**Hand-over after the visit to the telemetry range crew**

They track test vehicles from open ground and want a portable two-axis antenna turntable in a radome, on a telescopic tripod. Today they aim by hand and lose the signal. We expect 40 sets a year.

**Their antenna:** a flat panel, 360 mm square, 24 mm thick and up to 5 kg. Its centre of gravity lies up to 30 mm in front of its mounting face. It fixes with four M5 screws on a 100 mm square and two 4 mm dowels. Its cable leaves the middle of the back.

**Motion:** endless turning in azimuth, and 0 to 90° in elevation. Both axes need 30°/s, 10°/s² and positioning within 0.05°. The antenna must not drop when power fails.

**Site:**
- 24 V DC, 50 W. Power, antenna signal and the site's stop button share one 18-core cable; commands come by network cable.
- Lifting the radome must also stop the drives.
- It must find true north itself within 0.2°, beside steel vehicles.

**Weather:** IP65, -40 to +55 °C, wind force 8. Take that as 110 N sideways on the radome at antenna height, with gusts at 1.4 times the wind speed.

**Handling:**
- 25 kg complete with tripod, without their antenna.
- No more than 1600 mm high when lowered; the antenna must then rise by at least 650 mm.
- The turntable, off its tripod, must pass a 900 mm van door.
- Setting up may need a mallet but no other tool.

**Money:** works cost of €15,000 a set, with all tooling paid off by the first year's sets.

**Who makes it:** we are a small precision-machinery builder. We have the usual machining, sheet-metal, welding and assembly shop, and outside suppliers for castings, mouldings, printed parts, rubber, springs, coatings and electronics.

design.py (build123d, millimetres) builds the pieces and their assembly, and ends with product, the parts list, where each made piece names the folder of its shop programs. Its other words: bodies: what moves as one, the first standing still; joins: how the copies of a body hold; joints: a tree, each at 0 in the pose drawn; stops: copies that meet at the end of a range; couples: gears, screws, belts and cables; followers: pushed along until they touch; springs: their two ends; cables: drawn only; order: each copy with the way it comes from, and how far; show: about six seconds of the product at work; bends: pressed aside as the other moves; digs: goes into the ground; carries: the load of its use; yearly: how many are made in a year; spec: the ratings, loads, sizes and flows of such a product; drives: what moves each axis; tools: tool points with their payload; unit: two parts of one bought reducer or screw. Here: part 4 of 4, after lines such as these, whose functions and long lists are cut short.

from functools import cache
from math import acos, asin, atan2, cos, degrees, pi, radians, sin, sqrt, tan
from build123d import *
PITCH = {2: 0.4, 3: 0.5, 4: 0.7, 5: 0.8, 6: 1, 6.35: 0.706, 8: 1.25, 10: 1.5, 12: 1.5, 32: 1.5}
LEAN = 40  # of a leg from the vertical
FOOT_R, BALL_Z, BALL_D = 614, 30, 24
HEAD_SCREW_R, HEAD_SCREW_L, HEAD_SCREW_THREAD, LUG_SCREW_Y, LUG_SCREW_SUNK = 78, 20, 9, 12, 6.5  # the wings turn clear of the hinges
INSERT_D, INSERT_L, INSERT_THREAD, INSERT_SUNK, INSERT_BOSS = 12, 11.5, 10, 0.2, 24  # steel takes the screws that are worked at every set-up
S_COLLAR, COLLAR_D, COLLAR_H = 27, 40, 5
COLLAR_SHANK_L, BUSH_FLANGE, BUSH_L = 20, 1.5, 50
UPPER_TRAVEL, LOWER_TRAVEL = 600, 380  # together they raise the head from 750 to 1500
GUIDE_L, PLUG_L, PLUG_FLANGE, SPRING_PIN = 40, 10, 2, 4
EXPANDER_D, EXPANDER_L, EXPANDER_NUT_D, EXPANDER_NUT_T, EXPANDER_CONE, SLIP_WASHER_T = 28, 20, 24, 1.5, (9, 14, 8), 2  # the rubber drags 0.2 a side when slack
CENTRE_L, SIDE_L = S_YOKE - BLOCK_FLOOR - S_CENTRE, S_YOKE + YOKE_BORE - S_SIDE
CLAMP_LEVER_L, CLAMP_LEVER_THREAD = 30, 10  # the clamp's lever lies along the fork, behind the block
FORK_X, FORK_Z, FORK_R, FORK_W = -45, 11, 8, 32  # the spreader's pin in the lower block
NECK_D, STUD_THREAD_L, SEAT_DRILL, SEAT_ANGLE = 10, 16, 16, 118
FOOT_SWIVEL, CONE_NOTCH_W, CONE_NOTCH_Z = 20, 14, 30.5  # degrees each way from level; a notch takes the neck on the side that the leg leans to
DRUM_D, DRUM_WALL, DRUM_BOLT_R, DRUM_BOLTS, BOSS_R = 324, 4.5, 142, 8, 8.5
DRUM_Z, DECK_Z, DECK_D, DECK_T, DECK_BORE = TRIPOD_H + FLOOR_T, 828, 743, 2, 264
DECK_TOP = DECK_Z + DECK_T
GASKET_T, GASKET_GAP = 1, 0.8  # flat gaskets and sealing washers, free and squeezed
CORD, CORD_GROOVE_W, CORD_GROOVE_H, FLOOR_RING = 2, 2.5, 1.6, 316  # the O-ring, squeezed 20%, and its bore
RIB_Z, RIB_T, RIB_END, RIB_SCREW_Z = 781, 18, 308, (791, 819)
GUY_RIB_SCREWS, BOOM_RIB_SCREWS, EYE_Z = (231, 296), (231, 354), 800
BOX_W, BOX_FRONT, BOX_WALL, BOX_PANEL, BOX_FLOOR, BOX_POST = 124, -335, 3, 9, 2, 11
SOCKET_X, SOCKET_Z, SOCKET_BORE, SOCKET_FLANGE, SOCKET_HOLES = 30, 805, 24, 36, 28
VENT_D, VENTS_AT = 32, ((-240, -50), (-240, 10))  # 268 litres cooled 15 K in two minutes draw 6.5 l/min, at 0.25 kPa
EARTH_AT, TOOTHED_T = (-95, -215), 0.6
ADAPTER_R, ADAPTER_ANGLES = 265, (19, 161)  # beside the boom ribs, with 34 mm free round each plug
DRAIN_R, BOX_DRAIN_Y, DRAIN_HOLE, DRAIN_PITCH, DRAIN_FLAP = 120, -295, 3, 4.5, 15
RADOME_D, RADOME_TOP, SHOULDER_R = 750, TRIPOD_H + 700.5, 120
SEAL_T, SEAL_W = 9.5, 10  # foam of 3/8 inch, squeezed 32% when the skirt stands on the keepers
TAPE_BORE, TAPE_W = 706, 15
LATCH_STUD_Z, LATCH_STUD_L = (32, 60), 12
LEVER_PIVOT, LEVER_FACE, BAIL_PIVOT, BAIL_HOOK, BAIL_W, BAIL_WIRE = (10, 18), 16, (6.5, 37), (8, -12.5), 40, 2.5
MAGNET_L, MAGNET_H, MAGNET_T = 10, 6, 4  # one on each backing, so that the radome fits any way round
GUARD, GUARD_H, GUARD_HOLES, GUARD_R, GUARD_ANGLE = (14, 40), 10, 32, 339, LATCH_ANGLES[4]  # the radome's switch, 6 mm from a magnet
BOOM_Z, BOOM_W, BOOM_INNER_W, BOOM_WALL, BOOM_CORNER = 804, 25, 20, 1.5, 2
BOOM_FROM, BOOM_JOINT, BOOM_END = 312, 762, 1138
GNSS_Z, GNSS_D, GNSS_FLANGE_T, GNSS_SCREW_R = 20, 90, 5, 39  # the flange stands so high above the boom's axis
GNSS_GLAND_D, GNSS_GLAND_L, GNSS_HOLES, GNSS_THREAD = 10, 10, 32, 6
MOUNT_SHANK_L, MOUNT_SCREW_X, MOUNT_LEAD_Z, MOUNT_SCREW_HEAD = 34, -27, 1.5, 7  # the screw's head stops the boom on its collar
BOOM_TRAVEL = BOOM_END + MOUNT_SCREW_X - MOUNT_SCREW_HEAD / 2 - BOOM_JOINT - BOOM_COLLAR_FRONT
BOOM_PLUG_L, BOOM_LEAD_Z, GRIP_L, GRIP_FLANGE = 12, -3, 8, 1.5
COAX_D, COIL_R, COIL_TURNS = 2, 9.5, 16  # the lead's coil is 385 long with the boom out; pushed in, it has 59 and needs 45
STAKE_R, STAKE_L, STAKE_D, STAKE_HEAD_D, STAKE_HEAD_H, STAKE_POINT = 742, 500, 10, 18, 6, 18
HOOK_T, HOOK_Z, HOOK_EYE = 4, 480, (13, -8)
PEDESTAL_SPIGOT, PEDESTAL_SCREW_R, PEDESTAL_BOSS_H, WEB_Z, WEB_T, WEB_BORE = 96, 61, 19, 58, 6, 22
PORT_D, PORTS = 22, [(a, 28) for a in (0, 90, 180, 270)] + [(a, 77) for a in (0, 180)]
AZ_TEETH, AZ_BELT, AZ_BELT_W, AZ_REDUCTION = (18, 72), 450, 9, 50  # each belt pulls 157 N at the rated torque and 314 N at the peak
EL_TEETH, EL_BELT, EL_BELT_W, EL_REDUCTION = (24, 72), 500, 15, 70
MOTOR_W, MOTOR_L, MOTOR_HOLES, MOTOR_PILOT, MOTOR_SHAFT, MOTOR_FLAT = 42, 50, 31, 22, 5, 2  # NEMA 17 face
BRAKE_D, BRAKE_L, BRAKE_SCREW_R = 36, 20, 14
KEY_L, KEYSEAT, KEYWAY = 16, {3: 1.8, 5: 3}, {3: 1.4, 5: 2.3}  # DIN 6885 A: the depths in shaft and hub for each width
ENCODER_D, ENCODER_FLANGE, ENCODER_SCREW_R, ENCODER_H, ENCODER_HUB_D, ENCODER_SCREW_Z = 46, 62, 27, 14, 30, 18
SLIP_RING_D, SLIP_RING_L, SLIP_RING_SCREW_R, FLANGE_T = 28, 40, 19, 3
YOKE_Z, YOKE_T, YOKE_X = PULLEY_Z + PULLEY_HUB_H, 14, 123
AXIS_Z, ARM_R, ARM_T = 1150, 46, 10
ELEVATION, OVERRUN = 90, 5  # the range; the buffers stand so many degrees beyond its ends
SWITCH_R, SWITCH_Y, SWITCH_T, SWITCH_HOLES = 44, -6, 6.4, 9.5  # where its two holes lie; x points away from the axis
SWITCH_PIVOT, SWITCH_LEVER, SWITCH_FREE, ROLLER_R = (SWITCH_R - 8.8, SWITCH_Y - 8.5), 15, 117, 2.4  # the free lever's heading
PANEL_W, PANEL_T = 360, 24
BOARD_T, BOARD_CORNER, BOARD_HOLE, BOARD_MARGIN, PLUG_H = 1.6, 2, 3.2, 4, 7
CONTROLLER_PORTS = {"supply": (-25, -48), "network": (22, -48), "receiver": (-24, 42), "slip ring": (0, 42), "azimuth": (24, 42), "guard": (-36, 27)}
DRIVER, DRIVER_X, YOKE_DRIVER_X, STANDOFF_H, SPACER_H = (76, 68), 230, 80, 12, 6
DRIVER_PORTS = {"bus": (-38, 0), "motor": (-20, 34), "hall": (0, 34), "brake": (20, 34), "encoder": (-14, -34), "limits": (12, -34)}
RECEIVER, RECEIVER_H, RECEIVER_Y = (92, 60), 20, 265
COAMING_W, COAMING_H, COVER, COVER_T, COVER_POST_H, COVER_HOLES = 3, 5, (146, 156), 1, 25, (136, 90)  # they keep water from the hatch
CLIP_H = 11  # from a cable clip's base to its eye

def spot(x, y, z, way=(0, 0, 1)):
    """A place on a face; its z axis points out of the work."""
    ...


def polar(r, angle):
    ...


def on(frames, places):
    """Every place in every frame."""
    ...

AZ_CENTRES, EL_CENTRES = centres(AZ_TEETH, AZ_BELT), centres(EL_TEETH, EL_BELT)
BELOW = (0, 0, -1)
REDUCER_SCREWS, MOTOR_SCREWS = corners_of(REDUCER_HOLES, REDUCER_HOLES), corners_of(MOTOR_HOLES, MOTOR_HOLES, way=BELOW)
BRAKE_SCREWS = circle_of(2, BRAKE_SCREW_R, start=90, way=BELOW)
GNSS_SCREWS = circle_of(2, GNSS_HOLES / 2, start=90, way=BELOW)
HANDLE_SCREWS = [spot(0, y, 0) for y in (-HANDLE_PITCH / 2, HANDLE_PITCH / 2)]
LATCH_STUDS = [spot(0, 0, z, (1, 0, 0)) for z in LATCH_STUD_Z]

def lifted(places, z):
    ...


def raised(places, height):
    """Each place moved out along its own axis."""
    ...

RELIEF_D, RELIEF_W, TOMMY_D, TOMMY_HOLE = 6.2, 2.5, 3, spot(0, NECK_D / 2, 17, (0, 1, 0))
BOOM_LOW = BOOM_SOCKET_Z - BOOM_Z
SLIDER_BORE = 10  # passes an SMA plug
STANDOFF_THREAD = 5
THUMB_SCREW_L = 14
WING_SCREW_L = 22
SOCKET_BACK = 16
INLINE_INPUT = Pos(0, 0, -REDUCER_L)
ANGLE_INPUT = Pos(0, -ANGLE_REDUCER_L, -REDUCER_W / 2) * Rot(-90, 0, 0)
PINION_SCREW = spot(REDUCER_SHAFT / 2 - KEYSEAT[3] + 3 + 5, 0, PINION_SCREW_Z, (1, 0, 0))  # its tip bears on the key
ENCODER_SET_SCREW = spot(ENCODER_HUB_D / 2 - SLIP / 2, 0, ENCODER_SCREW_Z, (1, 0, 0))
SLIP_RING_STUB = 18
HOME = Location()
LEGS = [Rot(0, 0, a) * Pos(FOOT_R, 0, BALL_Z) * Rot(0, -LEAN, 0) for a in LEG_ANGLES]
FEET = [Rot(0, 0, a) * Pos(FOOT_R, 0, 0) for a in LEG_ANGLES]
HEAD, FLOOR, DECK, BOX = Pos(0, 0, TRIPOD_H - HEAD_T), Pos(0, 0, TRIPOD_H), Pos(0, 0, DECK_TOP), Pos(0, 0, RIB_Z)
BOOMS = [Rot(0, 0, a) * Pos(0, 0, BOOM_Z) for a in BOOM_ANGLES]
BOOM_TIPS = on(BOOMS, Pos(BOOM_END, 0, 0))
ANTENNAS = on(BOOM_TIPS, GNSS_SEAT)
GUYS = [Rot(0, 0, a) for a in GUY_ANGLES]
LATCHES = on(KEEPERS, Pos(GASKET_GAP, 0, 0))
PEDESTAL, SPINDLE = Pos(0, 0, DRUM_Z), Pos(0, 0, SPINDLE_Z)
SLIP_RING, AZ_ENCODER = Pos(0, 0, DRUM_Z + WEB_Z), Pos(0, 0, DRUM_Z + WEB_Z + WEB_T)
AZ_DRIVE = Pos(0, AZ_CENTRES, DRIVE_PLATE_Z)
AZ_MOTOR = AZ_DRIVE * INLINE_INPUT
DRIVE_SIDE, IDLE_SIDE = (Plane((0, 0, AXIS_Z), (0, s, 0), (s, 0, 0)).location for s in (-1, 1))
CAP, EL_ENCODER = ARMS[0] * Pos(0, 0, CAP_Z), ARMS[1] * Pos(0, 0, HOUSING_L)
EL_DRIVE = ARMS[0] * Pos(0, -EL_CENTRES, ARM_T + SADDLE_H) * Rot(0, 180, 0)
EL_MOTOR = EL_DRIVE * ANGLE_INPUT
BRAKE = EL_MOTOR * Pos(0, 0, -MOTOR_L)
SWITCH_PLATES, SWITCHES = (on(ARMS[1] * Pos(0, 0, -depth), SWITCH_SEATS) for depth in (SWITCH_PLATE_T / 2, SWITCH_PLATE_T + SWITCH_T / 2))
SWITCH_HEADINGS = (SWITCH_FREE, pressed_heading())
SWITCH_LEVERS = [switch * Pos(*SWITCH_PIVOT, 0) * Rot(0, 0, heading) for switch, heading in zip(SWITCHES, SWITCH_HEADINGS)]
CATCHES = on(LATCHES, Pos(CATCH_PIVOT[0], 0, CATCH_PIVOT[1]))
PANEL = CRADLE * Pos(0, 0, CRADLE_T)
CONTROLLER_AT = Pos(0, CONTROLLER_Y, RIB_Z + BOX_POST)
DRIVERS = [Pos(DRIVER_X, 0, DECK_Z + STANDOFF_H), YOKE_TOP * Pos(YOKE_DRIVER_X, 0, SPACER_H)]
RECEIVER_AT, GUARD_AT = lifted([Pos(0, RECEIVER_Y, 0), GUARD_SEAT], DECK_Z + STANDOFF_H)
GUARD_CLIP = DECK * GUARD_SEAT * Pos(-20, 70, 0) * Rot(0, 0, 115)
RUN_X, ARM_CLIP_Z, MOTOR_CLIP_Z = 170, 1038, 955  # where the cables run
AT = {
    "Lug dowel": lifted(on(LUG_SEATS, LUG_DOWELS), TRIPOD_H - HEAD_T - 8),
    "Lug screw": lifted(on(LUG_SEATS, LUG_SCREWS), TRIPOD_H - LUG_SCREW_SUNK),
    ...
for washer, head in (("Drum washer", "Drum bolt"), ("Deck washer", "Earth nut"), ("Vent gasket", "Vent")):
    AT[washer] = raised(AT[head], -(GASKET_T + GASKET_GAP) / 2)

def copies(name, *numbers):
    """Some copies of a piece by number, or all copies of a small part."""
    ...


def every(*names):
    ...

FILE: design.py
def point(place, *local):
    return [round(v, 3) for v in (place * Pos(*(local or (0, 0, 0)))).position]


def way(place, *local):
    """A direction of a place; its z axis, if none is given."""
    return [round(v, 5) for v in (place * Pos(*(local or (0, 0, 1)))).position - place.position]


def made(material, finish, **more):
    return {"material": material, "finish": finish, **more}


def unit(name, grams, finish, material="steel", **more):
    return {"bought": name, "grams": grams, "finish": finish, "material": material, **more}


def threads(places, size, depth, male=False):
    return [{"male": male, "d": size, "pitch": PITCH[size], "from": point(p), "to": point(p, 0, 0, -depth)} for p in places]


def standoff_unit(height):
    return unit(f"blind self-clinching standoff M3 x {height}, stainless", height / 10, "stainless steel", "stainless steel", threads=threads([spot(0, 0, height)], 3, STANDOFF_THREAD))


ALUMINIUM, STRONG, TUBING, SHEET, STAINLESS = "aluminium 6061-T6", "aluminium 7075-T6", "aluminium 6063-T6", "aluminium 5052-H32", "stainless steel 303"
ANODISED, PALE, DARK = "aluminium", "#e6e6e8 paint", "#3a3a3c paint"
MOTOR = "brushless servo motor, 42 mm frame, 24 V 20 W 1.2 A, 0.064 N m at 3000 rpm, with Hall sensors"
AZ_REDUCER = f"planetary reducer 44 mm, {AZ_REDUCTION}:1, 6 N m, output on two ball bearings for 400 N radial"
EL_REDUCER = f"right-angle planetary reducer 44 mm, {EL_REDUCTION}:1, 12 N m, output on two ball bearings for 400 N radial"
ENCODER = "absolute hollow-shaft encoder with its own bearings and spring stator coupling, 17 bit, 20 mm bore, RS-485, 5 V"
ROLLER = "crossed roller bearing RB6013 UU, 60 x 90 x 13"
SLIP_RING_NAME, BRAKE_NAME = "slip ring, 18 ways 5 A, with coaxial rotary joint", "spring-applied brake 24 V 4 W, 0.12 N m"
LATCH = "spring-loaded toggle latch 100 mm with safety catch and two M4 studs, 160 N, 20 N/mm, stainless"
EXPANDER = "rubber tube expander for a bore of 27.5 to 30, with M6 cone nut"
RIVET = "load-spreading blind rivet for plastics, aluminium, 4 mm"
SWITCH = "subminiature limit switch with roller lever, normally closed, 30 V 1 A"

MADE = {
    "Tripod head": made(ALUMINIUM, ANODISED), "Hinge lug": made(ALUMINIUM, ANODISED), "Leg yoke": made(ALUMINIUM, PALE),
    "Leg slider": made("acetal (POM)", "white plastic"), "Leg block": made(ALUMINIUM, PALE),
    "Side tube": made(ALUMINIUM, ANODISED), "Centre tube": made(ALUMINIUM, ANODISED), "Inner tube": made(ALUMINIUM, ANODISED),
    "Leg collar": made(ALUMINIUM, ANODISED, threads=threads([spot(0, 0, 0, BELOW)], 8, COLLAR_H + COLLAR_SHANK_L)), "Guide ring": made("phosphor bronze", "bronze"),
    "Leg plug": made(ALUMINIUM, ANODISED, threads=threads([spot(0, 0, PLUG_FLANGE)], 6, PLUG_FLANGE + PLUG_L)),
    "Ball stud": made(STAINLESS, "stainless steel", threads=threads([spot(0, 0, S_COLLAR + STUD_THREAD_L)], 8, STUD_THREAD_L - RELIEF_W, True)),
    "Foot pad": made(ALUMINIUM, ANODISED), "Foot cone": made(ALUMINIUM, ANODISED), "Spreader arm": made(ALUMINIUM, PALE),
    "Bottom plate": made(ALUMINIUM, ANODISED), "Drum": made(ALUMINIUM, PALE), "Rim ring": made(TUBING, ANODISED),
    "Deck": made(SHEET, PALE), "Guy rib": made(ALUMINIUM, PALE), "Boom rib": made(ALUMINIUM, PALE),
    "Connector box": made(ALUMINIUM, PALE), "Socket gasket": made("rubber EPDM", "black rubber"),
    "Keeper": made(STRONG, ANODISED), "Latch backing": made(SHEET, ANODISED), "Radome": made("HDPE", "#e9e9ec plastic"),
    "Latch pad": made("rubber EPDM", "black rubber"),
    "Outer boom": made(TUBING, ANODISED), "Boom collar": made("PA12", "light grey plastic"), "Inner boom": made(TUBING, ANODISED),
    "Boom slider": made(ALUMINIUM, "dark grey anodised aluminium"), "Antenna mount": made(ALUMINIUM, "dark grey anodised aluminium"),
    "Stake": made("mild steel S355", DARK), "Stake hook": made("mild steel S235", DARK),
    "Pedestal": made(ALUMINIUM, ANODISED), "Spindle": made(STRONG, ANODISED), "Retainer": made(ALUMINIUM, ANODISED),
    "Drive plate": made(ALUMINIUM, ANODISED), "Azimuth pulley": made(ALUMINIUM, ANODISED),
    "Yoke base": made(ALUMINIUM, ANODISED), "Yoke arm": made(ALUMINIUM, ANODISED), "Drive saddle": made(ALUMINIUM, ANODISED),
    "Bearing housing": made(ALUMINIUM, ANODISED), "Bearing cap": made(SHEET, ANODISED),
    "Drive trunnion": made(STAINLESS, "stainless steel"), "Idle trunnion": made(STAINLESS, "stainless steel"),
    "Elevation pulley": made(ALUMINIUM, ANODISED), "Stop cam": made(ALUMINIUM, ANODISED),
    "Cheek": made(ALUMINIUM, ANODISED), "Cradle plate": made(ALUMINIUM, ANODISED),
    "Controller board": made("FR4", "green plastic"), "Driver board": made("FR4", "green plastic"), "Switch plate": made(SHEET, ANODISED),
    "Foot sole": made("rubber EPDM", "black rubber"), "Socket floor": made(ALUMINIUM, PALE), "Hatch cover": made(SHEET, ANODISED),
    "Radome hoop": made(TUBING, PALE), "Boom plug": made("PA12", "light grey plastic"), "Leg bush": made(ALUMINIUM, ANODISED),
}
BOUGHT = {
    "Supply socket": unit("sealed square-flange socket, 18 cores with one coaxial, 7.5 A", 45, "nickel", "aluminium"),
    "Network socket": unit("sealed square-flange RJ45 network socket, with a short patch lead", 40, "nickel", "aluminium"),
    "Handle": unit("bow handle, 104 mm centres, M5", 55, ANODISED, "aluminium", threads=threads(HANDLE_SCREWS, 5, 13)),
    "Rim seal": unit(f"self-adhesive closed-cell silicone foam seal {SEAL_W} x {SEAL_T}, soft, 25 kPa at 25%, joined to a ring", 55, "light grey foam", "foam"),
    "Latch base": unit(LATCH, 28, "#55555a paint", "stainless steel", threads=threads(LATCH_STUDS, 4, LATCH_STUD_L, True)),
    "Latch lever": unit(LATCH, 30, "#77777c paint", "stainless steel"), "Latch catch": unit(LATCH, 3, DARK, "stainless steel"),
    "Latch bail": unit(LATCH, 7, DARK, "stainless spring steel 301", flexible=True), "Latch spring": unit(LATCH, 2.5, DARK, "stainless spring steel 301"),
    "Hoop tape": unit(f"non-setting butyl sealing tape {TAPE_W} x {GASKET_T}", 45, "light grey rubber", "rubber"),
    "Hoop rivet": unit(f"{RIVET}, grip 1 to 6", 0.9, ANODISED, "aluminium", set=True), "Backing rivet": unit(f"{RIVET}, grip 5 to 9", 1, ANODISED, "aluminium", set=True),
    "Radome magnet": unit(f"block magnet {MAGNET_L} x {MAGNET_H} x {MAGNET_T}, neodymium N42H, magnetised through its thickness", 1.8, "nickel"),
    "Radome switch": unit("magnetic guard switch with its lead, two reed contacts in series, normally open, 30 V 1 A, shut within 10 mm, open beyond 20", 12, "black plastic", "PBT"),
    "Satellite antenna": unit("active GNSS antenna, 90 mm flange, 5 V, with two M3 inserts, a short lead and sealed SMA jack", 150, "white plastic", "ASA", threads=threads(GNSS_SCREWS, 3, GNSS_THREAD)),
    "Coiled lead": unit(f"retractile coaxial lead RG178 in polyurethane, {COIL_TURNS} turns, {2 * COIL_R + COAX_D:g} across, with straight tails and sealed SMA plugs", 22, "black rubber", "TPU"),
    "Lead grip": unit(f"split strain-relief bush for a {SLIDER_BORE} mm hole and {COAX_D} mm cable", 1, "black rubber", "rubber EPDM"),
    "Azimuth bearing outer": unit(ROLLER, 160, "steel"), "Azimuth bearing inner": unit(ROLLER, 140, "steel"),
    "Trunnion bearing outer": {"bought": "BEARING 6804"}, "Trunnion bearing inner": {"bought": "BEARING 6804"},
    "Azimuth belt": unit(f"toothed belt HTD {AZ_BELT}-5M-{AZ_BELT_W}", 15, "black rubber", "rubber"),
    "Elevation belt": unit(f"toothed belt HTD {EL_BELT}-5M-{EL_BELT_W}", 28, "black rubber", "rubber"),
    "Azimuth pinion": unit(f"timing pulley HTD 5M, {AZ_TEETH[0]} teeth, 10 mm bore with keyway", 19, ANODISED, "aluminium", threads=threads([PINION_SCREW], 4, 4.8)),
    "Elevation pinion": unit(f"timing pulley HTD 5M, {EL_TEETH[0]} teeth, 10 mm bore with keyway", 48, ANODISED, "aluminium", threads=threads(raised([PINION_SCREW], 5), 4, 9.8)),
    "Azimuth reducer case": unit(AZ_REDUCER, 250, "steel", threads=threads(REDUCER_SCREWS, 4, 9) + threads(on(INLINE_INPUT, MOTOR_SCREWS), 3, 8)),
    "Azimuth reducer output": unit(AZ_REDUCER, 110, "steel"), "Azimuth reducer input": unit(AZ_REDUCER, 15, "steel"),
    "Elevation reducer case": unit(EL_REDUCER, 460, "steel", threads=threads(REDUCER_SCREWS, 4, 9) + threads(on(ANGLE_INPUT, MOTOR_SCREWS), 3, 8)),
    "Elevation reducer output": unit(EL_REDUCER, 110, "steel"), "Elevation reducer input": unit(EL_REDUCER, 30, "steel"),
    "Motor stator": unit(MOTOR, 230, "black paint", threads=threads(lifted(BRAKE_SCREWS, -MOTOR_L), 3, 7)), "Motor rotor": unit(MOTOR, 80, "steel"),
    "Brake body": unit(BRAKE_NAME, 105, "blackened steel"), "Brake disc": unit(BRAKE_NAME, 8, "steel"),
    "Encoder stator": unit(ENCODER, 55, "black paint", "aluminium"), "Encoder rotor": unit(ENCODER, 25, ANODISED, "aluminium", threads=threads([ENCODER_SET_SCREW], 3, 5)),
    "Slip ring stator": unit(SLIP_RING_NAME, 60, "black plastic", "aluminium"), "Slip ring rotor": unit(SLIP_RING_NAME, 35, "brass", "brass"),
    "Limit switch case": unit(SWITCH, 1.6, "black plastic", "PBT"), "Limit switch lever": unit(SWITCH, 0.3, "stainless steel", "stainless steel"),
    "Heading receiver": unit("dual-antenna GNSS heading receiver with two-axis inclinometer, 5 V 2 W", 110, "dark blue paint", "aluminium"),
    "Panel antenna": unit("flat-panel telemetry antenna 360 x 360, passive", 1200, "#d9c46a plastic", "ASA", prop=True),
    "Leg pin": unit("spring pin ISO 8752 4 x 36, stainless", 2, "stainless steel", "stainless steel"),
    "Boom stop pin": unit("spring pin ISO 8752 4 x 32, stainless", 2, "stainless steel", "stainless steel"),
    "Eye bolt": unit("eye bolt DIN 580 M10, stainless", 100, "stainless steel", "stainless steel", threads=threads([HOME], 10, 17, True)),
    "Socket pin": unit("spring pin ISO 8752 4 x 32, stainless", 2, "stainless steel", "stainless steel"),
    "Vent": unit(f"membrane vent M{VENT_D} x 1.5, 16 l/min at 1.2 kPa, IP67", 16, "light grey plastic", "PA6", threads=threads([HOME], VENT_D, 10, True)),
    "Vent gasket": unit(f"flat sealing ring M{VENT_D}, EPDM", 0.6, "black rubber", "rubber EPDM"),
    "Vent nut": unit(f"lock nut M{VENT_D} x 1.5, polyamide", 6, "light grey plastic", "PA6", threads=threads([spot(0, 0, 7)], VENT_D, 7)),

    "Drain valve": unit(f"umbrella drain valve {DRAIN_FLAP} mm, silicone, without preload", 0.3, "light grey rubber", "silicone"),
    "Coaming": unit(f"self-adhesive EPDM strip {COAMING_W} x {COAMING_H}, joined to a frame", 8, "black rubber", "rubber EPDM"),
    "Earth washer": unit("serrated lock washer DIN 6798 A 5.3, stainless", 0.3, "stainless steel", "stainless steel"),
    "Head screw": unit(f"captive wing screw M8 x {HEAD_SCREW_L}, stainless", 22, "stainless steel", "stainless steel", threads=threads([Pos(0, 0, HEAD_SCREW_THREAD - HEAD_SCREW_L)], 8, HEAD_SCREW_THREAD, True)),
    "Boom clamp screw": unit(f"shouldered wing screw M4 x {WING_SCREW_L}, stainless", 12, DARK, "stainless steel", threads=threads([HOME], 4, WING_SCREW_L, True)),
    "Block nut": unit(f"adjustable clamping lever {CLAMP_LEVER_L} mm, coated zinc, with stainless nut M5 x {CLAMP_LEVER_THREAD}", 26, DARK, "zinc",
                      threads=threads([spot(0, 0, 0, BELOW)], 5, CLAMP_LEVER_THREAD)),
    "Expander sleeve": unit(EXPANDER, 13, "black rubber", "rubber EPDM"),
    "Expander nut": unit(EXPANDER, 10, "stainless steel", "stainless steel", threads=threads([spot(0, 0, EXPANDER_NUT_T)], 6, EXPANDER_NUT_T + EXPANDER_CONE[2])),
    "Expander washer": unit("large washer DIN 440 M6, polyamide", 0.8, "white plastic", "PA6"),
    "Head insert": unit(f"closed-end threaded insert M8, outside M{INSERT_D} x 1.5, stainless", 6, "stainless steel", "stainless steel",
                        threads=threads([HOME], 8, INSERT_THREAD) + threads([HOME], INSERT_D, INSERT_L, True)),
    "Spreader pin": unit(f"ball lock pin 6 x {FORK_W} with push button, stainless", 14, "stainless steel", "stainless steel"),
    "Thumb screw": unit("spade thumb screw M6 x 14, stainless", 10, DARK, "stainless steel", threads=threads([Pos(0, 0, THUMB_SCREW_L)], 6, THUMB_SCREW_L, True)),
    "End washer": unit("large washer DIN 440 M6", 5, "stainless steel", "stainless steel"),
    "Buffer": unit("stop bush 12 x 11, polyurethane bonded on a steel sleeve, 5 mm bore", 4, "black rubber"),
    "Grommet": unit("rubber grommet for a 22 mm hole", 2, "black rubber", "rubber"),
    "Latch washer": unit("bonded sealing washer M4, EPDM on stainless", 0.3, "black rubber", "rubber EPDM"),
    "Deck washer": unit("bonded sealing washer M5, EPDM on stainless", 0.4, "black rubber", "rubber EPDM"),
    "Drum washer": unit("bonded sealing washer M8, EPDM on stainless", 0.7, "black rubber", "rubber EPDM"),
    "Drum O-ring": {"bought": f"ORING {FLOOR_RING}x{CORD}", "material": "rubber EPDM"},
    "Standoff": standoff_unit(STANDOFF_H), "Cover post": standoff_unit(COVER_POST_H),
    "Coaxial adapter": unit("sealed SMA bulkhead adapter with its O-ring, IP67", 6, "nickel", "stainless steel", threads=threads([HOME], 6.35, 12, True)),
    "Adapter nut": unit("panel nut 1/4-36", 0.4, "nickel", "stainless steel", threads=threads([spot(0, 0, 2)], 6.35, 2)),
    "Pinion key": unit(f"parallel key DIN 6885 A 3 x 3 x {KEY_L}", 1, "steel"), "Pulley key": unit(f"parallel key DIN 6885 A 5 x 5 x {KEY_L}", 3, "steel"),
    "Cable clip": unit("self-adhesive cable clip, 10 mm", 1, "black plastic", "PA6"),
    "Spacer": unit("spacer 6 x 3.2 x 6, brass", 1, "brass", "brass"), "Collar insert": {"bought": "INSERT M6x8", "finish": "brass"},
}
STANDARD = {  # A2-70; screws that have no lock nut, and are not turned in the field, are set with threadlocker
    "Lug dowel": "ISO2338 4x16", "Lug screw": "ISO4762 M6x16", "Head dowel": "ISO2338 4x12",
    "Hinge bolt": "ISO4762 M8x80", "Hinge nut": "ISO7040 M8", "Block screw": "ISO7380 M5x40", "Expander screw": "ISO4017 M6x40",
    "Foot screw": "ISO4762 M4x14", "Drum bolt": "ISO4762 M8x25", "Rib screw": "ISO4762 M5x14", "Drum screw": "ISO7380 M5x12",
    "Deck screw": "ISO7380 M4x10", "Boom rib screw": "ISO7380 M4x8", "Handle screw": "ISO7380 M5x12", "Keeper screw": "ISO7380 M4x12",
    "Socket screw": "ISO7380 M3x8", "Board screw": "ISO7380 M3x6", "Cover screw": "ISO7380 M3x5",
    "Earth stud": "ISO4762 M5x16", "Earth nut": "ISO4032 M5", "Earth terminal nut": "DIN466 M5",
    "Boom clamp nut": "ISO10511 M4", "Mount screw": "ISO4762 M4x6",
    "Antenna screw": "ISO4762 M3x10", "Latch nut": "ISO10511 M4",
    "Pedestal screw": "ISO4762 M5x12", "Slip ring screw": "ISO4762 M3x8", "Azimuth encoder screw": "ISO4762 M4x8", "Encoder set screw": "ISO4026 M3x5",
    "Retainer screw": "ISO4762 M4x12", "Clamp screw": "ISO4762 M4x14", "Reducer screw": "ISO4762 M4x12", "Motor screw": "ISO4762 M3x55",
    "Brake screw": "ISO4762 M3x25", "Pinion set screw": "ISO4026 M4x5", "Spindle dowel": "ISO2338 4x35", "Spindle screw": "ISO4762 M4x40",
    "Arm dowel": "ISO2338 4x16", "Arm screw": "ISO4762 M5x20", "Housing screw": "ISO4762 M4x16", "Trunnion dowel": "ISO2338 4x14",
    "Cam dowel": "ISO2338 4x20", "Cam screw": "ISO4762 M4x20", "Saddle screw": "ISO4762 M4x12", "Buffer screw": "ISO7380 M5x20", "Switch plate screw": "ISO4762 M3x10",
    "Trunnion screw": "ISO4762 M4x14", "End screw": "ISO4762 M6x12", "Cradle screw": "ISO10642 M4x16", "Payload screw": "ISO4762 M5x16",
    "Switch screw": "ISO4762 M2x10", "Spacer screw": "ISO7380 M3x14",
}

THREE, SIX = (1, 2, 3), range(1, 7)
BODIES = {
    "frame": ["Tripod head-1"],
    "yoke": every("Spindle", "Retainer", "Retainer screw", "Azimuth bearing inner", "Azimuth pulley", "Spindle dowel", "Spindle screw", "Slip ring rotor", "Yoke base", "Drive saddle", "Saddle screw",
                  "Arm dowel", "Arm screw", "Bearing cap", "Housing screw", "Elevation belt", "Elevation reducer case", "Brake body", "Brake screw", "Buffer", "Buffer screw", "Switch screw",
                  "Switch plate screw", "Spacer", "Spacer screw")
    + ["Encoder rotor-1", "Encoder set screw-1", "Encoder stator-2", "Motor stator-2", "Driver board-2"] + copies("Bearing housing", 1, 2) + copies("Trunnion bearing outer", *THREE)
    + copies("Yoke arm", 1, 2) + copies("Switch plate", 1, 2) + copies("Limit switch case", 1, 2) + copies("Cable clip", 5, 6, 7, 8) + copies("Reducer screw", 5, 6, 7, 8) + copies("Motor screw", 5, 6, 7, 8),
    "cradle": every("Cradle plate", "Cradle screw", "Drive trunnion", "Idle trunnion", "Elevation pulley", "Stop cam", "Trunnion dowel", "Trunnion screw", "Cam dowel", "Cam screw",
                    "Pulley key", "End washer", "End screw", "Panel antenna", "Payload screw")
    + ["Encoder rotor-2", "Encoder set screw-2"] + copies("Cheek", 1, 2) + copies("Trunnion bearing inner", *THREE),
    "azimuth pinion": ["Azimuth pinion-1", "Azimuth reducer output-1", "Pinion key-1", "Pinion set screw-1"],
    "azimuth rotor": ["Motor rotor-1", "Azimuth reducer input-1"],
    "elevation pinion": ["Elevation pinion-1", "Elevation reducer output-1", "Pinion key-2", "Pinion set screw-2"],
    "elevation rotor": ["Motor rotor-2", "Elevation reducer input-1", "Brake disc-1"],
    "radome": every("Radome", "Radome hoop", "Hoop tape", "Hoop rivet", "Backing rivet", "Radome magnet", "Latch nut") + copies("Latch base", *SIX) + copies("Latch pad", *SIX) + copies("Latch backing", *SIX),
}
RIBS = copies("Guy rib", *THREE) + copies("Boom rib", 1, 2)
JOINS = [  # dowels are m6 in H7, with retaining compound; tubes are bonded with epoxy on bare faces
    # What is screwed to the deck for good is bedded in an adhesive sealant, which also keeps the water out of its screws' holes.
    *[[piece, "Deck-1", "glue"] for piece in ["Rim ring-1", "Drum-1", "Connector box-1", *RIBS, *copies("Handle", 1, 2, 3, 4), *copies("Keeper", *SIX)]],
    *[[rib, "Drum-1", "glue"] for rib in RIBS],
    *[[clip, base, "glue"] for clip, base in zip(copies("Cable clip"), 4 * ["Deck-1"] + copies("Yoke arm", 2, 2, 2, 1) + ["Deck-1"])],
    *[[rivet, "Radome hoop-1", "stake"] for rivet in every("Hoop rivet", "Backing rivet")], *[[f"Radome magnet-{k}", f"Latch backing-{k}", "glue"] for k in SIX],
    *[[valve, floor, "snap"] for valve, floor in zip(copies("Drain valve"), DRUM_BOLTS * ["Bottom plate-1"] + ["Connector box-1"])],
    ["Rim seal-1", "Deck-1", "glue"], ["Coaming-1", "Deck-1", "glue"], ["Head dowel-1", "Tripod head-1", "press"], ["Spindle dowel-1", "Spindle-1", "press"],
    ["Motor rotor-1", "Azimuth reducer input-1", "press"], ["Motor rotor-2", "Elevation reducer input-1", "press"], ["Brake disc-1", "Motor rotor-2", "press"],
    ["Trunnion bearing inner-3", "Idle trunnion-1", "press"], ["Trunnion dowel-1", "Drive trunnion-1", "press"], ["Cam dowel-1", "Stop cam-1", "press"],
    *[[bush, "Pedestal-1", "snap"] for bush in copies("Grommet")],
    *[[pin, "Yoke base-1", "press"] for pin in copies("Arm dowel")],
    *[[post, "Deck-1", "press"] for post in every("Standoff", "Cover post")],  # clinched: the head sinks flush, and the deck's metal flows into a groove behind it
    *[[f"Spreader arm-{k}", f"Spreader arm-{k % 3 + 1}", "weld"] for k in THREE], *[[f"Stake hook-{k}", f"Stake-{k}", "weld"] for k in THREE],  # TIG
]


def hinge(name, parent, place, axis=(0, 0, 1), **more):
    return {"name": name, "type": "hinge", "on": parent, "moves": name, "at": point(place), "axis": way(place, *axis), **more}


def slide(name, parent, place, axis, span, **more):
    return {**hinge(name, parent, place, axis, **more), "type": "slide", "range": span}


CATCH_OPEN, LEVER_OPEN, BAIL_OPEN, RADOME_LIFT = 10, 95, -105, 640
CATCHES_OPEN = {f"catch {k}": CATCH_OPEN for k in SIX}
LATCHES_OPEN = {name: angle for k in SIX for name, angle in ((f"lever {k}", LEVER_OPEN), (f"bail {k}", BAIL_OPEN))}
JOINTS = [
    {**hinge("azimuth", "frame", SPINDLE), "moves": "yoke"},
    {**hinge("elevation", "yoke", DRIVE_SIDE), "moves": "cradle", "range": [0, ELEVATION]},
    hinge("azimuth pinion", "frame", AZ_DRIVE), hinge("azimuth rotor", "frame", AZ_MOTOR),
    hinge("elevation pinion", "yoke", EL_DRIVE), hinge("elevation rotor", "yoke", EL_MOTOR),
    slide("radome", "frame", DECK, (0, 0, 1), [0, RADOME_LIFT], comes_out=True, holds_by="hand", after=CATCHES_OPEN | LATCHES_OPEN),
]
STOPS = []
for k, (lever, heading) in enumerate(zip(SWITCH_LEVERS, SWITCH_HEADINGS), 1):
    BODIES[f"switch {k}"] = [f"Limit switch lever-{k}"]
    JOINTS.append(hinge(f"switch {k}", "yoke", lever, range=[round(SWITCH_FREE - 20 - heading, 2), round(SWITCH_FREE - heading, 2)]))
for k, latch in enumerate(LATCHES, 1):
    BODIES |= {f"{part} {k}": [f"Latch {part}-{k}"] for part in ("catch", "lever", "bail")}
    BODIES[f"bail {k}"] += copies("Latch spring", 2 * k - 1, 2 * k)
    JOINTS += [hinge(f"catch {k}", "radome", CATCHES[k - 1], (0, -1, 0), range=[0, CATCH_OPEN], holds_by=[f"Latch catch-{k}", f"Latch base-{k}"]),
               hinge(f"lever {k}", "radome", latch * Pos(LEVER_PIVOT[0], 0, LEVER_PIVOT[1]), (0, 1, 0), range=[0, LEVER_OPEN], after={f"catch {k}": CATCH_OPEN, f"bail {k}": BAIL_OPEN},
                     holds_by=[f"Latch lever-{k}", f"Latch catch-{k}"]),
               hinge(f"bail {k}", f"lever {k}", latch * Pos(BAIL_PIVOT[0], 0, BAIL_PIVOT[1]), (0, 1, 0), slack=True)]
for k, leg in enumerate(LEGS, 1):
    upper, lower, foot = f"leg {k} middle", f"leg {k} lower", f"foot {k}"
    BODIES[upper] = [f"{name}-{k}" for name in ("Centre tube", "Leg slider", "Leg bush")] + copies("Leg pin", 2 * k - 1, 2 * k)
    BODIES[lower] = [f"{name}-{k}" for name in ("Inner tube", "Guide ring", "Leg collar", "Ball stud", "Leg plug", "Expander screw", "Expander washer", "Expander sleeve", "Expander nut")]
    BODIES[foot] = [f"Foot pad-{k}", f"Foot sole-{k}", f"Foot cone-{k}"] + copies("Foot screw", 3 * k - 2, 3 * k - 1, 3 * k)
    JOINTS += [slide(upper, "frame", leg, BELOW, [0, UPPER_TRAVEL], holds_by=[f"Leg block-{k}", f"Centre tube-{k}"]),
               slide(lower, upper, leg, BELOW, [0, LOWER_TRAVEL], holds_by=[f"Expander sleeve-{k}", f"Centre tube-{k}"]),
               {**hinge(foot, lower, FEET[k - 1] * Pos(0, 0, BALL_Z)), "type": "ball", "range": [-FOOT_SWIVEL, FOOT_SWIVEL], "slack": True}]
    STOPS += [{"joint": upper, "at": 0, "between": [f"Leg slider-{k}", f"Leg yoke-{k}"]}, {"joint": upper, "at": UPPER_TRAVEL, "between": [f"Leg pin-{2 * k - 1}", f"Leg block-{k}"]},
              {"joint": lower, "at": 0, "between": [f"Leg collar-{k}", f"Leg bush-{k}"]}, {"joint": lower, "at": LOWER_TRAVEL, "between": [f"Guide ring-{k}", f"Leg bush-{k}"]}]
    JOINS += [[side, f"{end}-{k}", "glue"] for side in copies("Side tube", 2 * k - 1, 2 * k) for end in ("Leg yoke", "Leg block")]
    JOINS += [[f"Leg bush-{k}", f"Centre tube-{k}", "glue"], *[[f"{name}-{k}", f"Inner tube-{k}", "glue"] for name in ("Guide ring", "Leg collar", "Leg plug")],
              [f"Leg pin-{2 * k - 1}", f"Centre tube-{k}", "press"], [f"Leg pin-{2 * k}", f"Centre tube-{k}", "press"],
              *[[pin, f"Hinge lug-{k}", "press"] for pin in copies("Lug dowel", 2 * k - 1, 2 * k)], [f"Foot sole-{k}", f"Foot pad-{k}", "glue"], [f"Spreader pin-{k}", f"Leg block-{k}", "snap"]]
for k, boom in enumerate(BOOMS, 1):
    name = f"boom {k}"
    BODIES[name] = [f"{piece}-{k}" for piece in ("Inner boom", "Boom slider", "Antenna mount", "Mount screw", "Satellite antenna")] + copies("Antenna screw", 2 * k - 1, 2 * k) + [f"Lead grip-{k + 2}"]
    JOINTS.append(slide(name, "frame", boom, (-1, 0, 0), [0, BOOM_TRAVEL], holds_by=[f"Thumb screw-{k + 2}", f"Inner boom-{k}"]))
    STOPS += [{"joint": name, "at": 0, "between": [f"Boom slider-{k}", f"Boom collar-{k}"]}, {"joint": name, "at": BOOM_TRAVEL, "between": [f"Mount screw-{k}", f"Boom collar-{k}"]}]
    JOINS += [[f"Boom collar-{k}", f"Outer boom-{k}", "glue"], [f"Boom slider-{k}", f"Inner boom-{k}", "glue"], [f"Collar insert-{k}", f"Boom collar-{k}", "press"], [f"Boom stop pin-{k}", f"Boom rib-{k}", "press"]]
    JOINS += [[pin, f"{piece}-{k}", "press"] for pin in copies("Socket pin", 2 * k - 1, 2 * k) for piece in ("Boom rib", "Socket floor")]
    JOINS += [[f"Boom plug-{k}", f"Outer boom-{k}", "glue"], [f"Lead grip-{k}", f"Boom plug-{k}", "press"], [f"Lead grip-{k + 2}", f"Boom slider-{k}", "press"]]


# ---------------------------------------------------------------- order of assembly
def put(names, origin=None, travel=60, **more):
    return {"put": [names] if isinstance(names, str) else names, **({"from": origin, "travel": travel} if origin else {}), **more}


def fit(name, *numbers, travel=50):
    """Small parts, each along its own axis; those that come the same way go in one step."""
    steps = {}
    for k in numbers or range(1, len(AT[name]) + 1):
        steps.setdefault(tuple(way(AT[name][k - 1])), []).append(f"{name}-{k}")
    return [put(names, list(axis), travel) for axis, names in steps.items()]


def group(name, *steps):
    return {"group": name, "steps": list(steps)}


def parts(*names):
    return [name + "-1" for name in names]


TOP, UNDER, LEFT, RIGHT = [0, 0, 1], [0, 0, -1], [-1, 0, 0], [1, 0, 0]


def leg_steps(k):
    leg = LEGS[k - 1]
    up, down = way(leg), way(leg, *BELOW)
    return [
        group(f"foot {k}", put(f"Ball stud-{k}"), put(f"Foot cone-{k}", up, 50, turn={"at": point(leg), "axis": way(leg, 0, 1, 0), "angle": -LEAN}), put(f"Foot pad-{k}", UNDER), *fit("Foot screw", 3 * k - 2, 3 * k - 1, 3 * k),
              put(f"Foot sole-{k}", UNDER)),
        group(f"twist lock {k}", put(f"Leg plug-{k}"), *fit("Expander screw", k), *fit("Expander washer", k), put([f"Expander sleeve-{k}", f"Expander nut-{k}"], up)),
        group(f"leg {k}", put(f"Inner tube-{k}"), put(f"Guide ring-{k}", up), put(f"Leg bush-{k}", down, 80), put(f"Leg collar-{k}", down), put(f"@twist lock {k}", up), put(f"Centre tube-{k}", up, CENTRE_L),
              put(f"Leg block-{k}", up, CENTRE_L), *fit("Leg pin", 2 * k - 1), put(copies("Side tube", 2 * k - 1, 2 * k), up), put(f"Leg slider-{k}", up, 80), *fit("Leg pin", 2 * k),
              put(f"Leg yoke-{k}", up), put(f"Block nut-{k}", way(leg, -1, 0, 0), 30), *fit("Block screw", k), put(f"@foot {k}", down)),  # the block's lobe keeps the nut captive
    ]


def boom_steps(k):
    out, back = way(BOOMS[k - 1], 1, 0, 0), way(BOOMS[k - 1], -1, 0, 0)
    return [
        group(f"boom collar {k}", put(f"Boom collar-{k}"), *fit("Collar insert", k)),
        group(f"antenna {k}", put(f"Antenna mount-{k}"), put(f"Satellite antenna-{k}", TOP), *fit("Antenna screw", 2 * k - 1, 2 * k)),
        group(f"lead {k}", put(f"Boom plug-{k}"), *fit("Lead grip", k), put(f"Coiled lead-{k}", out, 20), put(f"Lead grip-{k + 2}", out, 20)),
        group(f"boom {k}", put(f"Inner boom-{k}"), put(f"@boom collar {k}", back), put(f"Boom slider-{k}", back), put(f"@lead {k}", back), put(f"Outer boom-{k}", back, BOOM_JOINT - BOOM_FROM + 20),
              *fit("Boom clamp screw", k), *fit("Boom clamp nut", k), *fit("Thumb screw", k + 2),
              put(f"@antenna {k}", out), *fit("Mount screw", k)),  # the antenna is first coupled to the lead's tail, and the coupling is pushed into the tube
        put(f"@boom {k}", out, 120), *fit("Thumb screw", k),
    ]


def drive_steps(k, axis, motor, *brake):
    """The first pinion and the brake's disc are pressed on the loose motor, whose shaft stands on the anvil with its other end."""
    return [group(f"{axis} motor", put([f"Motor rotor-{k}", f"Motor stator-{k}"]), put(f"{axis} reducer input-1", way(motor), 30), *brake),
            group(f"{axis} drive", put(parts(f"{axis} reducer case", f"{axis} reducer output")), put(f"@{axis} motor", way(motor, *BELOW), 70), *fit("Motor screw", *range(4 * k - 3, 4 * k + 1), travel=70))]


ORDER = [
    *[step for k in THREE for step in leg_steps(k)],
    group("spreader", put("Spreader arm-1"), *[put(f"Spreader arm-{k}", way(FEET[k - 1], 1, 0, 0), 30) for k in (2, 3)]),
    put("Tripod head-1"), put(copies("Hinge lug", *THREE), UNDER), *fit("Lug dowel"), *fit("Lug screw"), *fit("Head dowel"),
    *[step for k in THREE for step in (put(f"@leg {k}", way(LEGS[k - 1], *BELOW)), *fit("Hinge bolt", k, travel=90), *fit("Hinge nut", k, travel=15))],
    put("@spreader", UNDER, 200), *fit("Spreader pin"),
    group("bottom plate", put("Bottom plate-1"), *fit("Head insert"), *fit("Drain valve", *range(1, DRUM_BOLTS + 1))), put("@bottom plate", TOP), *fit("Head screw", travel=25),
    group("box", put("Connector box-1"), *fit("Drain valve", DRUM_BOLTS + 1), put(copies("Socket gasket", 1, 2), [0, -1, 0]), put(parts("Supply socket", "Network socket"), [0, -1, 0]), *fit("Socket screw")),
    group("deck", put("Deck-1"), put(every("Standoff", "Cover post"), UNDER), put("Rim ring-1", TOP), put(copies("Handle", 1, 2, 3, 4), UNDER), put(copies("Keeper", *SIX), UNDER),
          *fit("Handle screw"), *fit("Keeper screw"), *fit("Vent gasket"), *fit("Vent"), *fit("Vent nut"), *fit("Earth washer"), *fit("Earth stud"), *fit("Deck washer"), *fit("Earth nut"), *fit("Earth terminal nut"),
          *fit("Coaxial adapter"), *fit("Adapter nut"), put("@box", UNDER), *fit("Deck screw", *range(7, 13)), put("Coaming-1", TOP)),
    group("base", put("Drum-1"), *[put(f"Guy rib-{k}", way(GUYS[k - 1], 1, 0, 0)) for k in THREE], *[put(f"Boom rib-{k}", way(BOOMS[k - 1], 1, 0, 0)) for k in (1, 2)], *fit("Rib screw"), *fit("Eye bolt"),
          put(copies("Socket floor", 1, 2), UNDER), *fit("Socket pin"), *fit("Boom stop pin"), put("@deck", TOP, 80), *fit("Drum screw"), *fit("Deck screw", *SIX, 13, 14), *fit("Boom rib screw"), *fit("Cable clip", 1, 2, 3, 4, 9)),
    put("Drum O-ring-1", TOP), put("@base", TOP),
    *[put(f"{name}-{k + 1}", path=[[0, 0, -30], [*polar(400, (k + 0.5) * 360 / DRUM_BOLTS), 0]]) for name in ("Drum washer", "Drum bolt") for k in range(DRUM_BOLTS)],
    group("spindle", put("Spindle-1"), put(parts("Azimuth bearing outer", "Azimuth bearing inner"), UNDER), put("Retainer-1", UNDER), *fit("Retainer screw")),
    group("pedestal", put("Pedestal-1"), put(parts("Encoder stator", "Encoder rotor"), TOP), *fit("Azimuth encoder screw"), put("@spindle", TOP), *fit("Encoder set screw", 1),
          put(parts("Slip ring stator", "Slip ring rotor"), UNDER, 90),  # after the bearing is home: the spindle is turned until the dog drops in
          *fit("Slip ring screw", travel=70), *fit("Grommet", travel=20)),
    put("@pedestal", TOP, 90), *fit("Pedestal screw", travel=110),
    *drive_steps(1, "Azimuth", AZ_MOTOR),
    group("drive plate", put("Drive plate-1"), put("@Azimuth drive", UNDER), *fit("Reducer screw", 1, 2, 3, 4), *fit("Pinion key", 1, travel=10), put("Azimuth pinion-1", TOP), *fit("Pinion set screw", 1)),
    put("@drive plate", TOP, 150), *fit("Clamp screw"), *fit("Spindle dowel"), put("Azimuth pulley-1", TOP),
    put("Azimuth belt-1", in_place="wound"),  # to change it, the yoke lifts off as one after six screws and two plugs
    put(parts("Controller board", "Driver board", "Heading receiver", "Radome switch"), TOP), *fit("Board screw"), put("Hatch cover-1", TOP), *fit("Cover screw"),
    put("Yoke base-1", TOP), *fit("Spindle screw"), *fit("Arm dowel"), *fit("Spacer"), put("Driver board-2", TOP), *fit("Spacer screw"),
    group("cradle", put("Cradle plate-1"), put(copies("Cheek", 1, 2), [0, 1, 0]), *fit("Cradle screw"), put("Drive trunnion-1", LEFT), put("Idle trunnion-1", RIGHT),
          put("Stop cam-1", RIGHT), *fit("Trunnion dowel"), *fit("Trunnion screw"), *fit("Cam dowel"), *fit("Cam screw")),
    group("drive arm", put("Yoke arm-1"), put("Bearing housing-1", LEFT)),
    group("idle arm", put("Yoke arm-2"), put("Bearing housing-2", RIGHT), *fit("Buffer"), *fit("Buffer screw"), put(copies("Switch plate", 1, 2), LEFT), *fit("Switch plate screw"),
          *[put([f"Limit switch case-{k}", f"Limit switch lever-{k}"], LEFT) for k in (1, 2)], *fit("Switch screw")),
    put("@drive arm", LEFT), *fit("Arm screw", *THREE), put("@cradle", RIGHT), put("@idle arm", RIGHT), *fit("Arm screw", 4, 5, 6),
    *[put([f"Trunnion bearing outer-{k}", f"Trunnion bearing inner-{k}"], side) for k, side in zip(THREE, (LEFT, LEFT, RIGHT))],
    put("Bearing cap-1", LEFT), put(["Encoder stator-2", "Encoder rotor-2"], RIGHT), *fit("Housing screw"), *fit("Encoder set screw", 2),
    *fit("Pulley key"), put("Elevation pulley-1", LEFT), *fit("End washer"), *fit("End screw"),
    *drive_steps(2, "Elevation", EL_MOTOR, put(parts("Brake body", "Brake disc"), UNDER), *fit("Brake screw")),
    group("saddle", put("Drive saddle-1"), put("@Elevation drive", LEFT), *fit("Reducer screw", 5, 6, 7, 8),
          *fit("Pinion key", 2), put("Elevation pinion-1", RIGHT), *fit("Pinion set screw", 2)),
    put("@saddle", LEFT), put("Elevation belt-1", in_place="wound"), *fit("Saddle screw"), *fit("Cable clip", 5, 6, 7, 8, travel=20),
    put("Panel antenna-1", [0, -1, 0]), *fit("Payload screw"), put("Rim seal-1", TOP, 600),
    *[group(f"backing {k}", put(f"Latch backing-{k}"), *fit("Radome magnet", k, travel=80)) for k in SIX],
    group("radome", put("Radome-1"), put("Hoop tape-1", UNDER), put("Radome hoop-1", UNDER), *fit("Hoop rivet"), *[put(f"Latch pad-{k}", way(LATCHES[k - 1], 1, 0, 0)) for k in SIX],
          *[put([f"Latch {part}-{k}" for part in ("base", "lever", "bail", "catch")] + copies("Latch spring", 2 * k - 1, 2 * k), way(LATCHES[k - 1], 1, 0, 0)) for k in SIX],
          *[put(f"@backing {k}", way(LATCHES[k - 1], -1, 0, 0)) for k in SIX], *fit("Latch nut"), *fit("Backing rivet")),
    put("@radome", TOP, RADOME_LIFT),
    *boom_steps(1), *boom_steps(2),
    *[step for k in THREE for step in (group(f"stake {k}", put(f"Stake-{k}"), put(f"Stake hook-{k}", way(GUYS[k - 1], -1, 0, 0))), put(f"@stake {k}", TOP, 100))],
]


# ---------------------------------------------------------------- cables
def cable(d, finish, *stretches):
    """A cable along straight runs with round bends; each stretch is a body and the corners that lie on it."""
    stops = [(body, Vector(*p)) for body, *points in stretches for p in points]
    runs = [b - a for (_, a), (_, b) in zip(stops, stops[1:])]
    through = [(*stops[0], runs[0])]
    for k, (body, corner) in enumerate(stops[1:-1]):
        before, after = runs[k], runs[k + 1]
        reach = min(5 * d, before.length * (0.95 if k == 0 else 0.48), after.length * (0.95 if k == len(runs) - 2 else 0.48))
        through += [(body, corner - before.normalized() * reach, before), (body, corner + after.normalized() * reach, after)]
    through.append((*stops[-1], runs[-1]))
    return {"d": d, "finish": finish, "through": [[body, [round(v, 2) for v in p], [round(v, 3) for v in heading.normalized()]] for body, p, heading in through]}


def controller_port(name, height=PLUG_H):
    return point(CONTROLLER_AT, *CONTROLLER_PORTS[name], BOARD_T + height)


def driver_port(k, name, lead=-2):
    """Just inside the mouth of a driver's socket, or a point so far in front of it."""
    x, y = DRIVER_PORTS[name]
    return point(DRIVERS[k - 1], x - lead * (y == 0), y + lead * y / (DRIVER[1] / 2), BOARD_T + PLUG_H / 2)


def rising(name):
    """From an upright socket of the controller up through the hatch."""
    x, y, z = controller_port(name)
    return (x, y, z), (x, y, RUN_Z)


def boom_coax(k):
    """From the antenna to the grip in the slider. The coil behind that takes up the boom's whole travel."""
    tip, antenna = BOOM_TIPS[k - 1], ANTENNAS[k - 1]
    return cable(COAX_D, "black rubber", (f"boom {k}", point(antenna, 0, 0, -GNSS_GLAND_L), point(antenna, 0, 0, MOUNT_LEAD_Z - GNSS_Z), point(tip, -50, 0, MOUNT_LEAD_Z), point(tip, -110, 0, 0),
                                          point(AT["Lead grip"][k + 1], 0, 0, -GRIP_L)))


def root_coax(k):
    """From the grip in the boom's root, out of the rib's open channel, to its plug beside the rib, which is undone only to take the boom off."""
    boom, adapter, low = BOOMS[k - 1], AT["Coaxial adapter"][k - 1], BOOM_LOW - 3
    return cable(COAX_D, "black rubber", ("frame", point(AT["Lead grip"][k - 1], 0, 0, -GRIP_L), point(boom, BOOM_FROM - 12, 0, BOOM_LEAD_Z), point(boom, ADAPTER_R, 0, low),
                                          point(adapter, 0, 0, DECK_Z - BOOM_Z - low), point(adapter, 0, 0, 10)))


def receiver_coax(k):
    adapter, side = AT["Coaxial adapter"][k - 1], 1 if k == 1 else -1
    end = point(RECEIVER_AT, side * RECEIVER[0] / 2, 0, RECEIVER_H / 2)
    return cable(3, "black rubber", ("frame", point(adapter, 0, 0, -12), point(adapter, 0, 0, -42), (side * 160, RECEIVER_Y - 30, 860), (side * 100, *end[1:]), end))


def to_elevation_drive(d, finish, port, lead, offset, place, r, z):
    """From the yoke's driver through the clip on the drive arm to the motor or its brake."""
    y, high = ARM_R + CLIP_H + offset[0], MOTOR_CLIP_Z + offset[1]
    return cable(d, finish, ("yoke", driver_port(2, port), driver_port(2, port, lead), (-90, y, high), (-160, y, high), point(place, y, 0, z), point(place, r, 0, z)))


def guy(frame):
    """For wind, each stake is driven to its hook 1.5 m out, square to the cord, which spans 1.92 m at full height. Force 8 then pulls 90 N, and a gust of 1.4 times its speed 260 N.
    A stake holds 380 N in soft ground (25 kPa), and more in firm. In softer ground yet, and on paving, each cord is tied to 80 kg of ballast or a fixed anchor."""
    eye = (STAKE_R - STAKE_D / 2 - HOOK_EYE[0] - 7, HOOK_Z - 1)
    sag = [((RIB_END + 40, EYE_Z - 5), 88), ((385, 690), 64), ((484, 568), 39), ((600, 499), 20), (eye, 4)]  # radius and height, and the slope there
    return {"d": 3, "finish": "grey cord", "through": [["frame", point(frame, r, 0, z), way(frame, cos(radians(slope)), 0, -sin(radians(slope)))] for (r, z), slope in sag]}


RUN_Z, SOCKET_Y, PORT_Z = DECK_TOP + CLIP_H, BOX_FRONT - GASKET_GAP + SOCKET_BACK, DRUM_Z + PORTS[0][1]
ROTOR_TOP, ARM_IN, ARM_OUT = DRUM_Z + WEB_Z + SLIP_RING_STUB, YOKE_X - CLIP_H, YOKE_X + ARM_T + CLIP_H
# Rails: 24 V comes from the 18-core socket to the controller, through its 5 A fuse and polarity diode. The controller caps this current at 1.8 A by lowering both drives' torque; with the stop loop's 0.2 A the set draws 2.0 A.
#   Drive rail: 24 V, within that 1.8 A, behind the controller's relay and, in series, its soft-start transistor (inrush set to 1.5 A). Either one cuts both drivers;
#     the processor reads the rail behind each.
#   Stop loop: 24 V, 0.2 A, behind its own diode and 0.5 A fuse -> 18-core socket -> the site's stop button -> guard cable -> radome switch. It feeds the relay, the transistor
#     and, by a core of the bus cable, the brake's coil; so the button, a lifted radome or a lost supply cuts the drives and drops the brake. A new command restarts them.
#   Logic rail: 24 V, 0.3 A, not switched. Each board makes 5 V (1 A) and 3.3 V (0.3 A) from it.
# Azimuth: controller -> bus cable (both rails, stop loop, CAN) -> driver 1 -> motor cable (1.2 A, 2.5 A peak), Hall cable (5 V), encoder cable (5 V, RS-485).
# Elevation: controller -> bus cable -> slip ring -> bus cable -> driver 2 -> motor, Hall and encoder cables as above, brake cable (24 V, 0.17 A), two limit switch cables.
# Heading: each satellite antenna -> coiled coaxial lead in its boom -> adapter in the deck -> receiver -> cable (5 V, 0.4 A, serial) -> controller. Network socket -> patch cable -> controller.
# Payload: antenna -> coaxial cable through the idle trunnion -> rotary joint -> coaxial cable -> 18-core socket. Earth: 18-core socket -> stud on the deck's bare top -> the site's earth lead. There is no fan.
CABLES = [
    {"d": 5, "finish": "red rubber", "through": [["frame", [-SOCKET_X, SOCKET_Y, SOCKET_Z - 3], [0, 1, 0]], ["frame", controller_port("supply", PLUG_H / 2), [0, 1, 0]]]},
    {"d": 5, "finish": "blue rubber", "through": [["frame", [SOCKET_X, SOCKET_Y, SOCKET_Z], [0, 1, 0]], ["frame", controller_port("network", 11), [0, 1, 0]]]},
    cable(2.5, "green rubber", ("frame", (-SOCKET_X - 7, SOCKET_Y, SOCKET_Z + 5), (-40, -285, SOCKET_Z + 5), (-40, -262, RUN_Z), (-70, -238, RUN_Z - 5), (EARTH_AT[0] + 4, EARTH_AT[1] - 3, DECK_TOP + 2))),
    cable(5, "grey rubber", ("frame", *rising("azimuth"), (RUN_X, -150, RUN_Z), (RUN_X, 0, RUN_Z), driver_port(1, "bus"))),
    cable(5, "grey rubber", ("frame", *rising("slip ring"), (0, -105, RUN_Z), (0, -105, PORT_Z), (0, -SLIP_RING_D / 2, PORT_Z))),
    cable(4, "grey rubber", ("frame", *rising("receiver"), (-RUN_X, -130, RUN_Z), (-RUN_X, 110, RUN_Z), (-20, 185, RUN_Z + 6), (-20, RECEIVER_Y - RECEIVER[1] / 2, RUN_Z + 6))),
    cable(3, "yellow rubber", ("frame", *rising("guard"), (-60, -240, RUN_Z + 2), point(GUARD_CLIP, 15, 0, CLIP_H), point(GUARD_CLIP, -15, 0, CLIP_H), point(GUARD_AT, -28, 0, GUARD_H / 2),
                               point(GUARD_AT, -GUARD[0] / 2, 0, GUARD_H / 2))),
    cable(3, "black rubber", ("frame", (-SOCKET_X + 4, SOCKET_Y, SOCKET_Z + 6), (-22, -280, SOCKET_Z + 8), (-12, -235, RUN_Z + 5), (-6, -98, RUN_Z + 5), (-5, -98, PORT_Z + 4), (-5, -13, PORT_Z + 4))),
    *[cable(d, finish, ("frame", point(AZ_MOTOR, MOTOR_W / 2, y, z), point(AZ_MOTOR, 58, y, z), (58, AZ_CENTRES + y, RUN_Z), (driver_port(1, port)[0], AZ_CENTRES + y, RUN_Z), driver_port(1, port)))
      for d, finish, port, y, z in ((4, "orange rubber", "motor", -2, -36), (3, "grey rubber", "hall", 2, -43))],
    cable(3, "grey rubber", ("frame", point(AZ_ENCODER, ENCODER_D / 2, 0, 9), point(AZ_ENCODER, 90, 0, 9), (130, -45, RUN_Z + 9), driver_port(1, "encoder", 30), driver_port(1, "encoder"))),
    cable(5, "grey rubber", ("yoke", (2, 0, ROTOR_TOP), (2, 0, driver_port(2, "bus")[2]), driver_port(2, "bus"))),
    to_elevation_drive(4, "orange rubber", "motor", 26, (0, 2.2), EL_MOTOR, MOTOR_W / 2, -32),
    to_elevation_drive(3, "grey rubber", "hall", 32, (-1.8, -1.8), EL_MOTOR, MOTOR_W / 2, -42),
    to_elevation_drive(3, "red rubber", "brake", 38, (1.8, -1.8), BRAKE, BRAKE_D / 2, -12),
    cable(3, "grey rubber", ("yoke", point(EL_ENCODER, 0, -ENCODER_D / 2, 9), point(EL_ENCODER, 0, -50, 9), (ARM_OUT, -21, 1066), (ARM_OUT, -21, 1006), (100, -21, 1006), (66, -52, 955),
                             driver_port(2, "encoder", 18), driver_port(2, "encoder"))),
    *[cable(2, "white rubber", ("yoke", point(switch, SWITCH_R + 2.9, SWITCH_Y, 0), point(switch, SWITCH_R + 16, SWITCH_Y, 0), (ARM_IN, side * 2, 1070), (ARM_IN, side * 2, 985), (100, side * 2 - 54, 958),
                                driver_port(2, "limits", 20 - 2 * side), driver_port(2, "limits"))) for switch, side in zip(SWITCHES, (-1, 1))],
    cable(3, "black rubber", ("yoke", (-3.5, 0, ROTOR_TOP), (-3.5, 0, 965), (100, 21, 1006), (ARM_OUT, 21, 1006), (ARM_OUT, 21, 1066), (200, 0, 1105), (200, 0, AXIS_Z)),
          ("cradle", (110, 0, AXIS_Z), (0, 0, AXIS_Z), point(PANEL, 0, 0, -14))),
    *[run(k) for run in (boom_coax, root_coax, receiver_coax) for k in (1, 2)], *[guy(frame) for frame in GUYS],
]

product = {
    "name": "Two-axis antenna turntable in a radome, on a tripod",
    "yearly": 40,
    "pieces": {**{name: {"folder": name.lower().replace(" ", "_"), **piece} for name, piece in MADE.items()}, **BOUGHT,
               **{name: {"bought": size, "finish": "stainless steel"} for name, size in STANDARD.items()}},
    "bodies": BODIES,
    "joins": JOINS,
    "joints": JOINTS,
    "stops": STOPS,
    "followers": [{"joint": f"switch {k}", "between": [f"Limit switch lever-{k}", "Stop cam-1"], "toward": 1} for k in (1, 2)],
    "couples": [
        {"follows": "azimuth pinion", "drive": "azimuth", "between": ["Azimuth pinion-1", "Azimuth pulley-1"], "belt": "Azimuth belt-1"},
        {"follows": "azimuth rotor", "drive": "azimuth pinion", "ratio": AZ_REDUCTION, "between": ["Azimuth reducer input-1", "Azimuth reducer output-1"], "unit": True},
        {"follows": "elevation pinion", "drive": "elevation", "between": ["Elevation pinion-1", "Elevation pulley-1"], "belt": "Elevation belt-1"},
        {"follows": "elevation rotor", "drive": "elevation pinion", "ratio": EL_REDUCTION, "between": ["Elevation reducer input-1", "Elevation reducer output-1"], "unit": True},
    ],
    # 0.064 N m through 200:1 (azimuth) and 210:1 (elevation) at an efficiency of 0.7 gives 9 N m; 30 degrees a second is 1000 and 1050 rpm at the motors.
    "drives": [
        {"joint": "azimuth", "by": ["Motor stator-1", "Motor rotor-1"], "rated": 9, "peak": 18, "speed": 30, "brake": False},
        {"joint": "elevation", "by": ["Motor stator-2", "Motor rotor-2"], "rated": 9, "peak": 18, "speed": 30, "brake": True},
    ],
    "tools": [{"on": "Cradle plate-1", "at": point(PANEL, 0, 0, PANEL_T), "payload_kg": 5}],
    "springs": [{"copy": f"Coiled lead-{k}", "from": ["frame", point(AT["Lead grip"][k - 1], 0, 0, -GRIP_L)], "to": [f"boom {k}", point(AT["Lead grip"][k + 1], 0, 0, -GRIP_L)]} for k in (1, 2)],
    "bends": [[f"Latch bail-{k}", f"Keeper-{k}"] for k in SIX],
    "digs": copies("Stake", *THREE),
    "cables": CABLES,
    "order": ORDER,
    "show": [
        {"move": CATCHES_OPEN, "seconds": 0.2},
        {"move": LATCHES_OPEN, "seconds": 0.5},
        {"move": {"radome": RADOME_LIFT}, "seconds": 1},
        {"move": {"azimuth": 90, "elevation": 45}, "seconds": 1.5},
        {"move": {"azimuth": 200, "elevation": 90}, "seconds": 1.5},
        {"move": {"azimuth": 360, "elevation": 0}, "seconds": 2},
        {"move": {"radome": 0}, "seconds": 1},
        {"move": dict.fromkeys(LATCHES_OPEN, 0), "seconds": 0.5},
        {"move": dict.fromkeys(CATCHES_OPEN, 0), "seconds": 0.2},
    ],
    "carries": [{"on": ["Cradle plate-1"], "newtons": 50}],
    "spec": {"size": [None, None, RADOME_TOP], "grams": 25000, "volts": 24, "watts": 50, "ip": 65,
             "loads": [{"on": "Radome-1", "newtons": 110, "way": [1, 0, 0], "at": [-RADOME_D / 2, 0, AXIS_Z]}]},  # wind of force 8
}
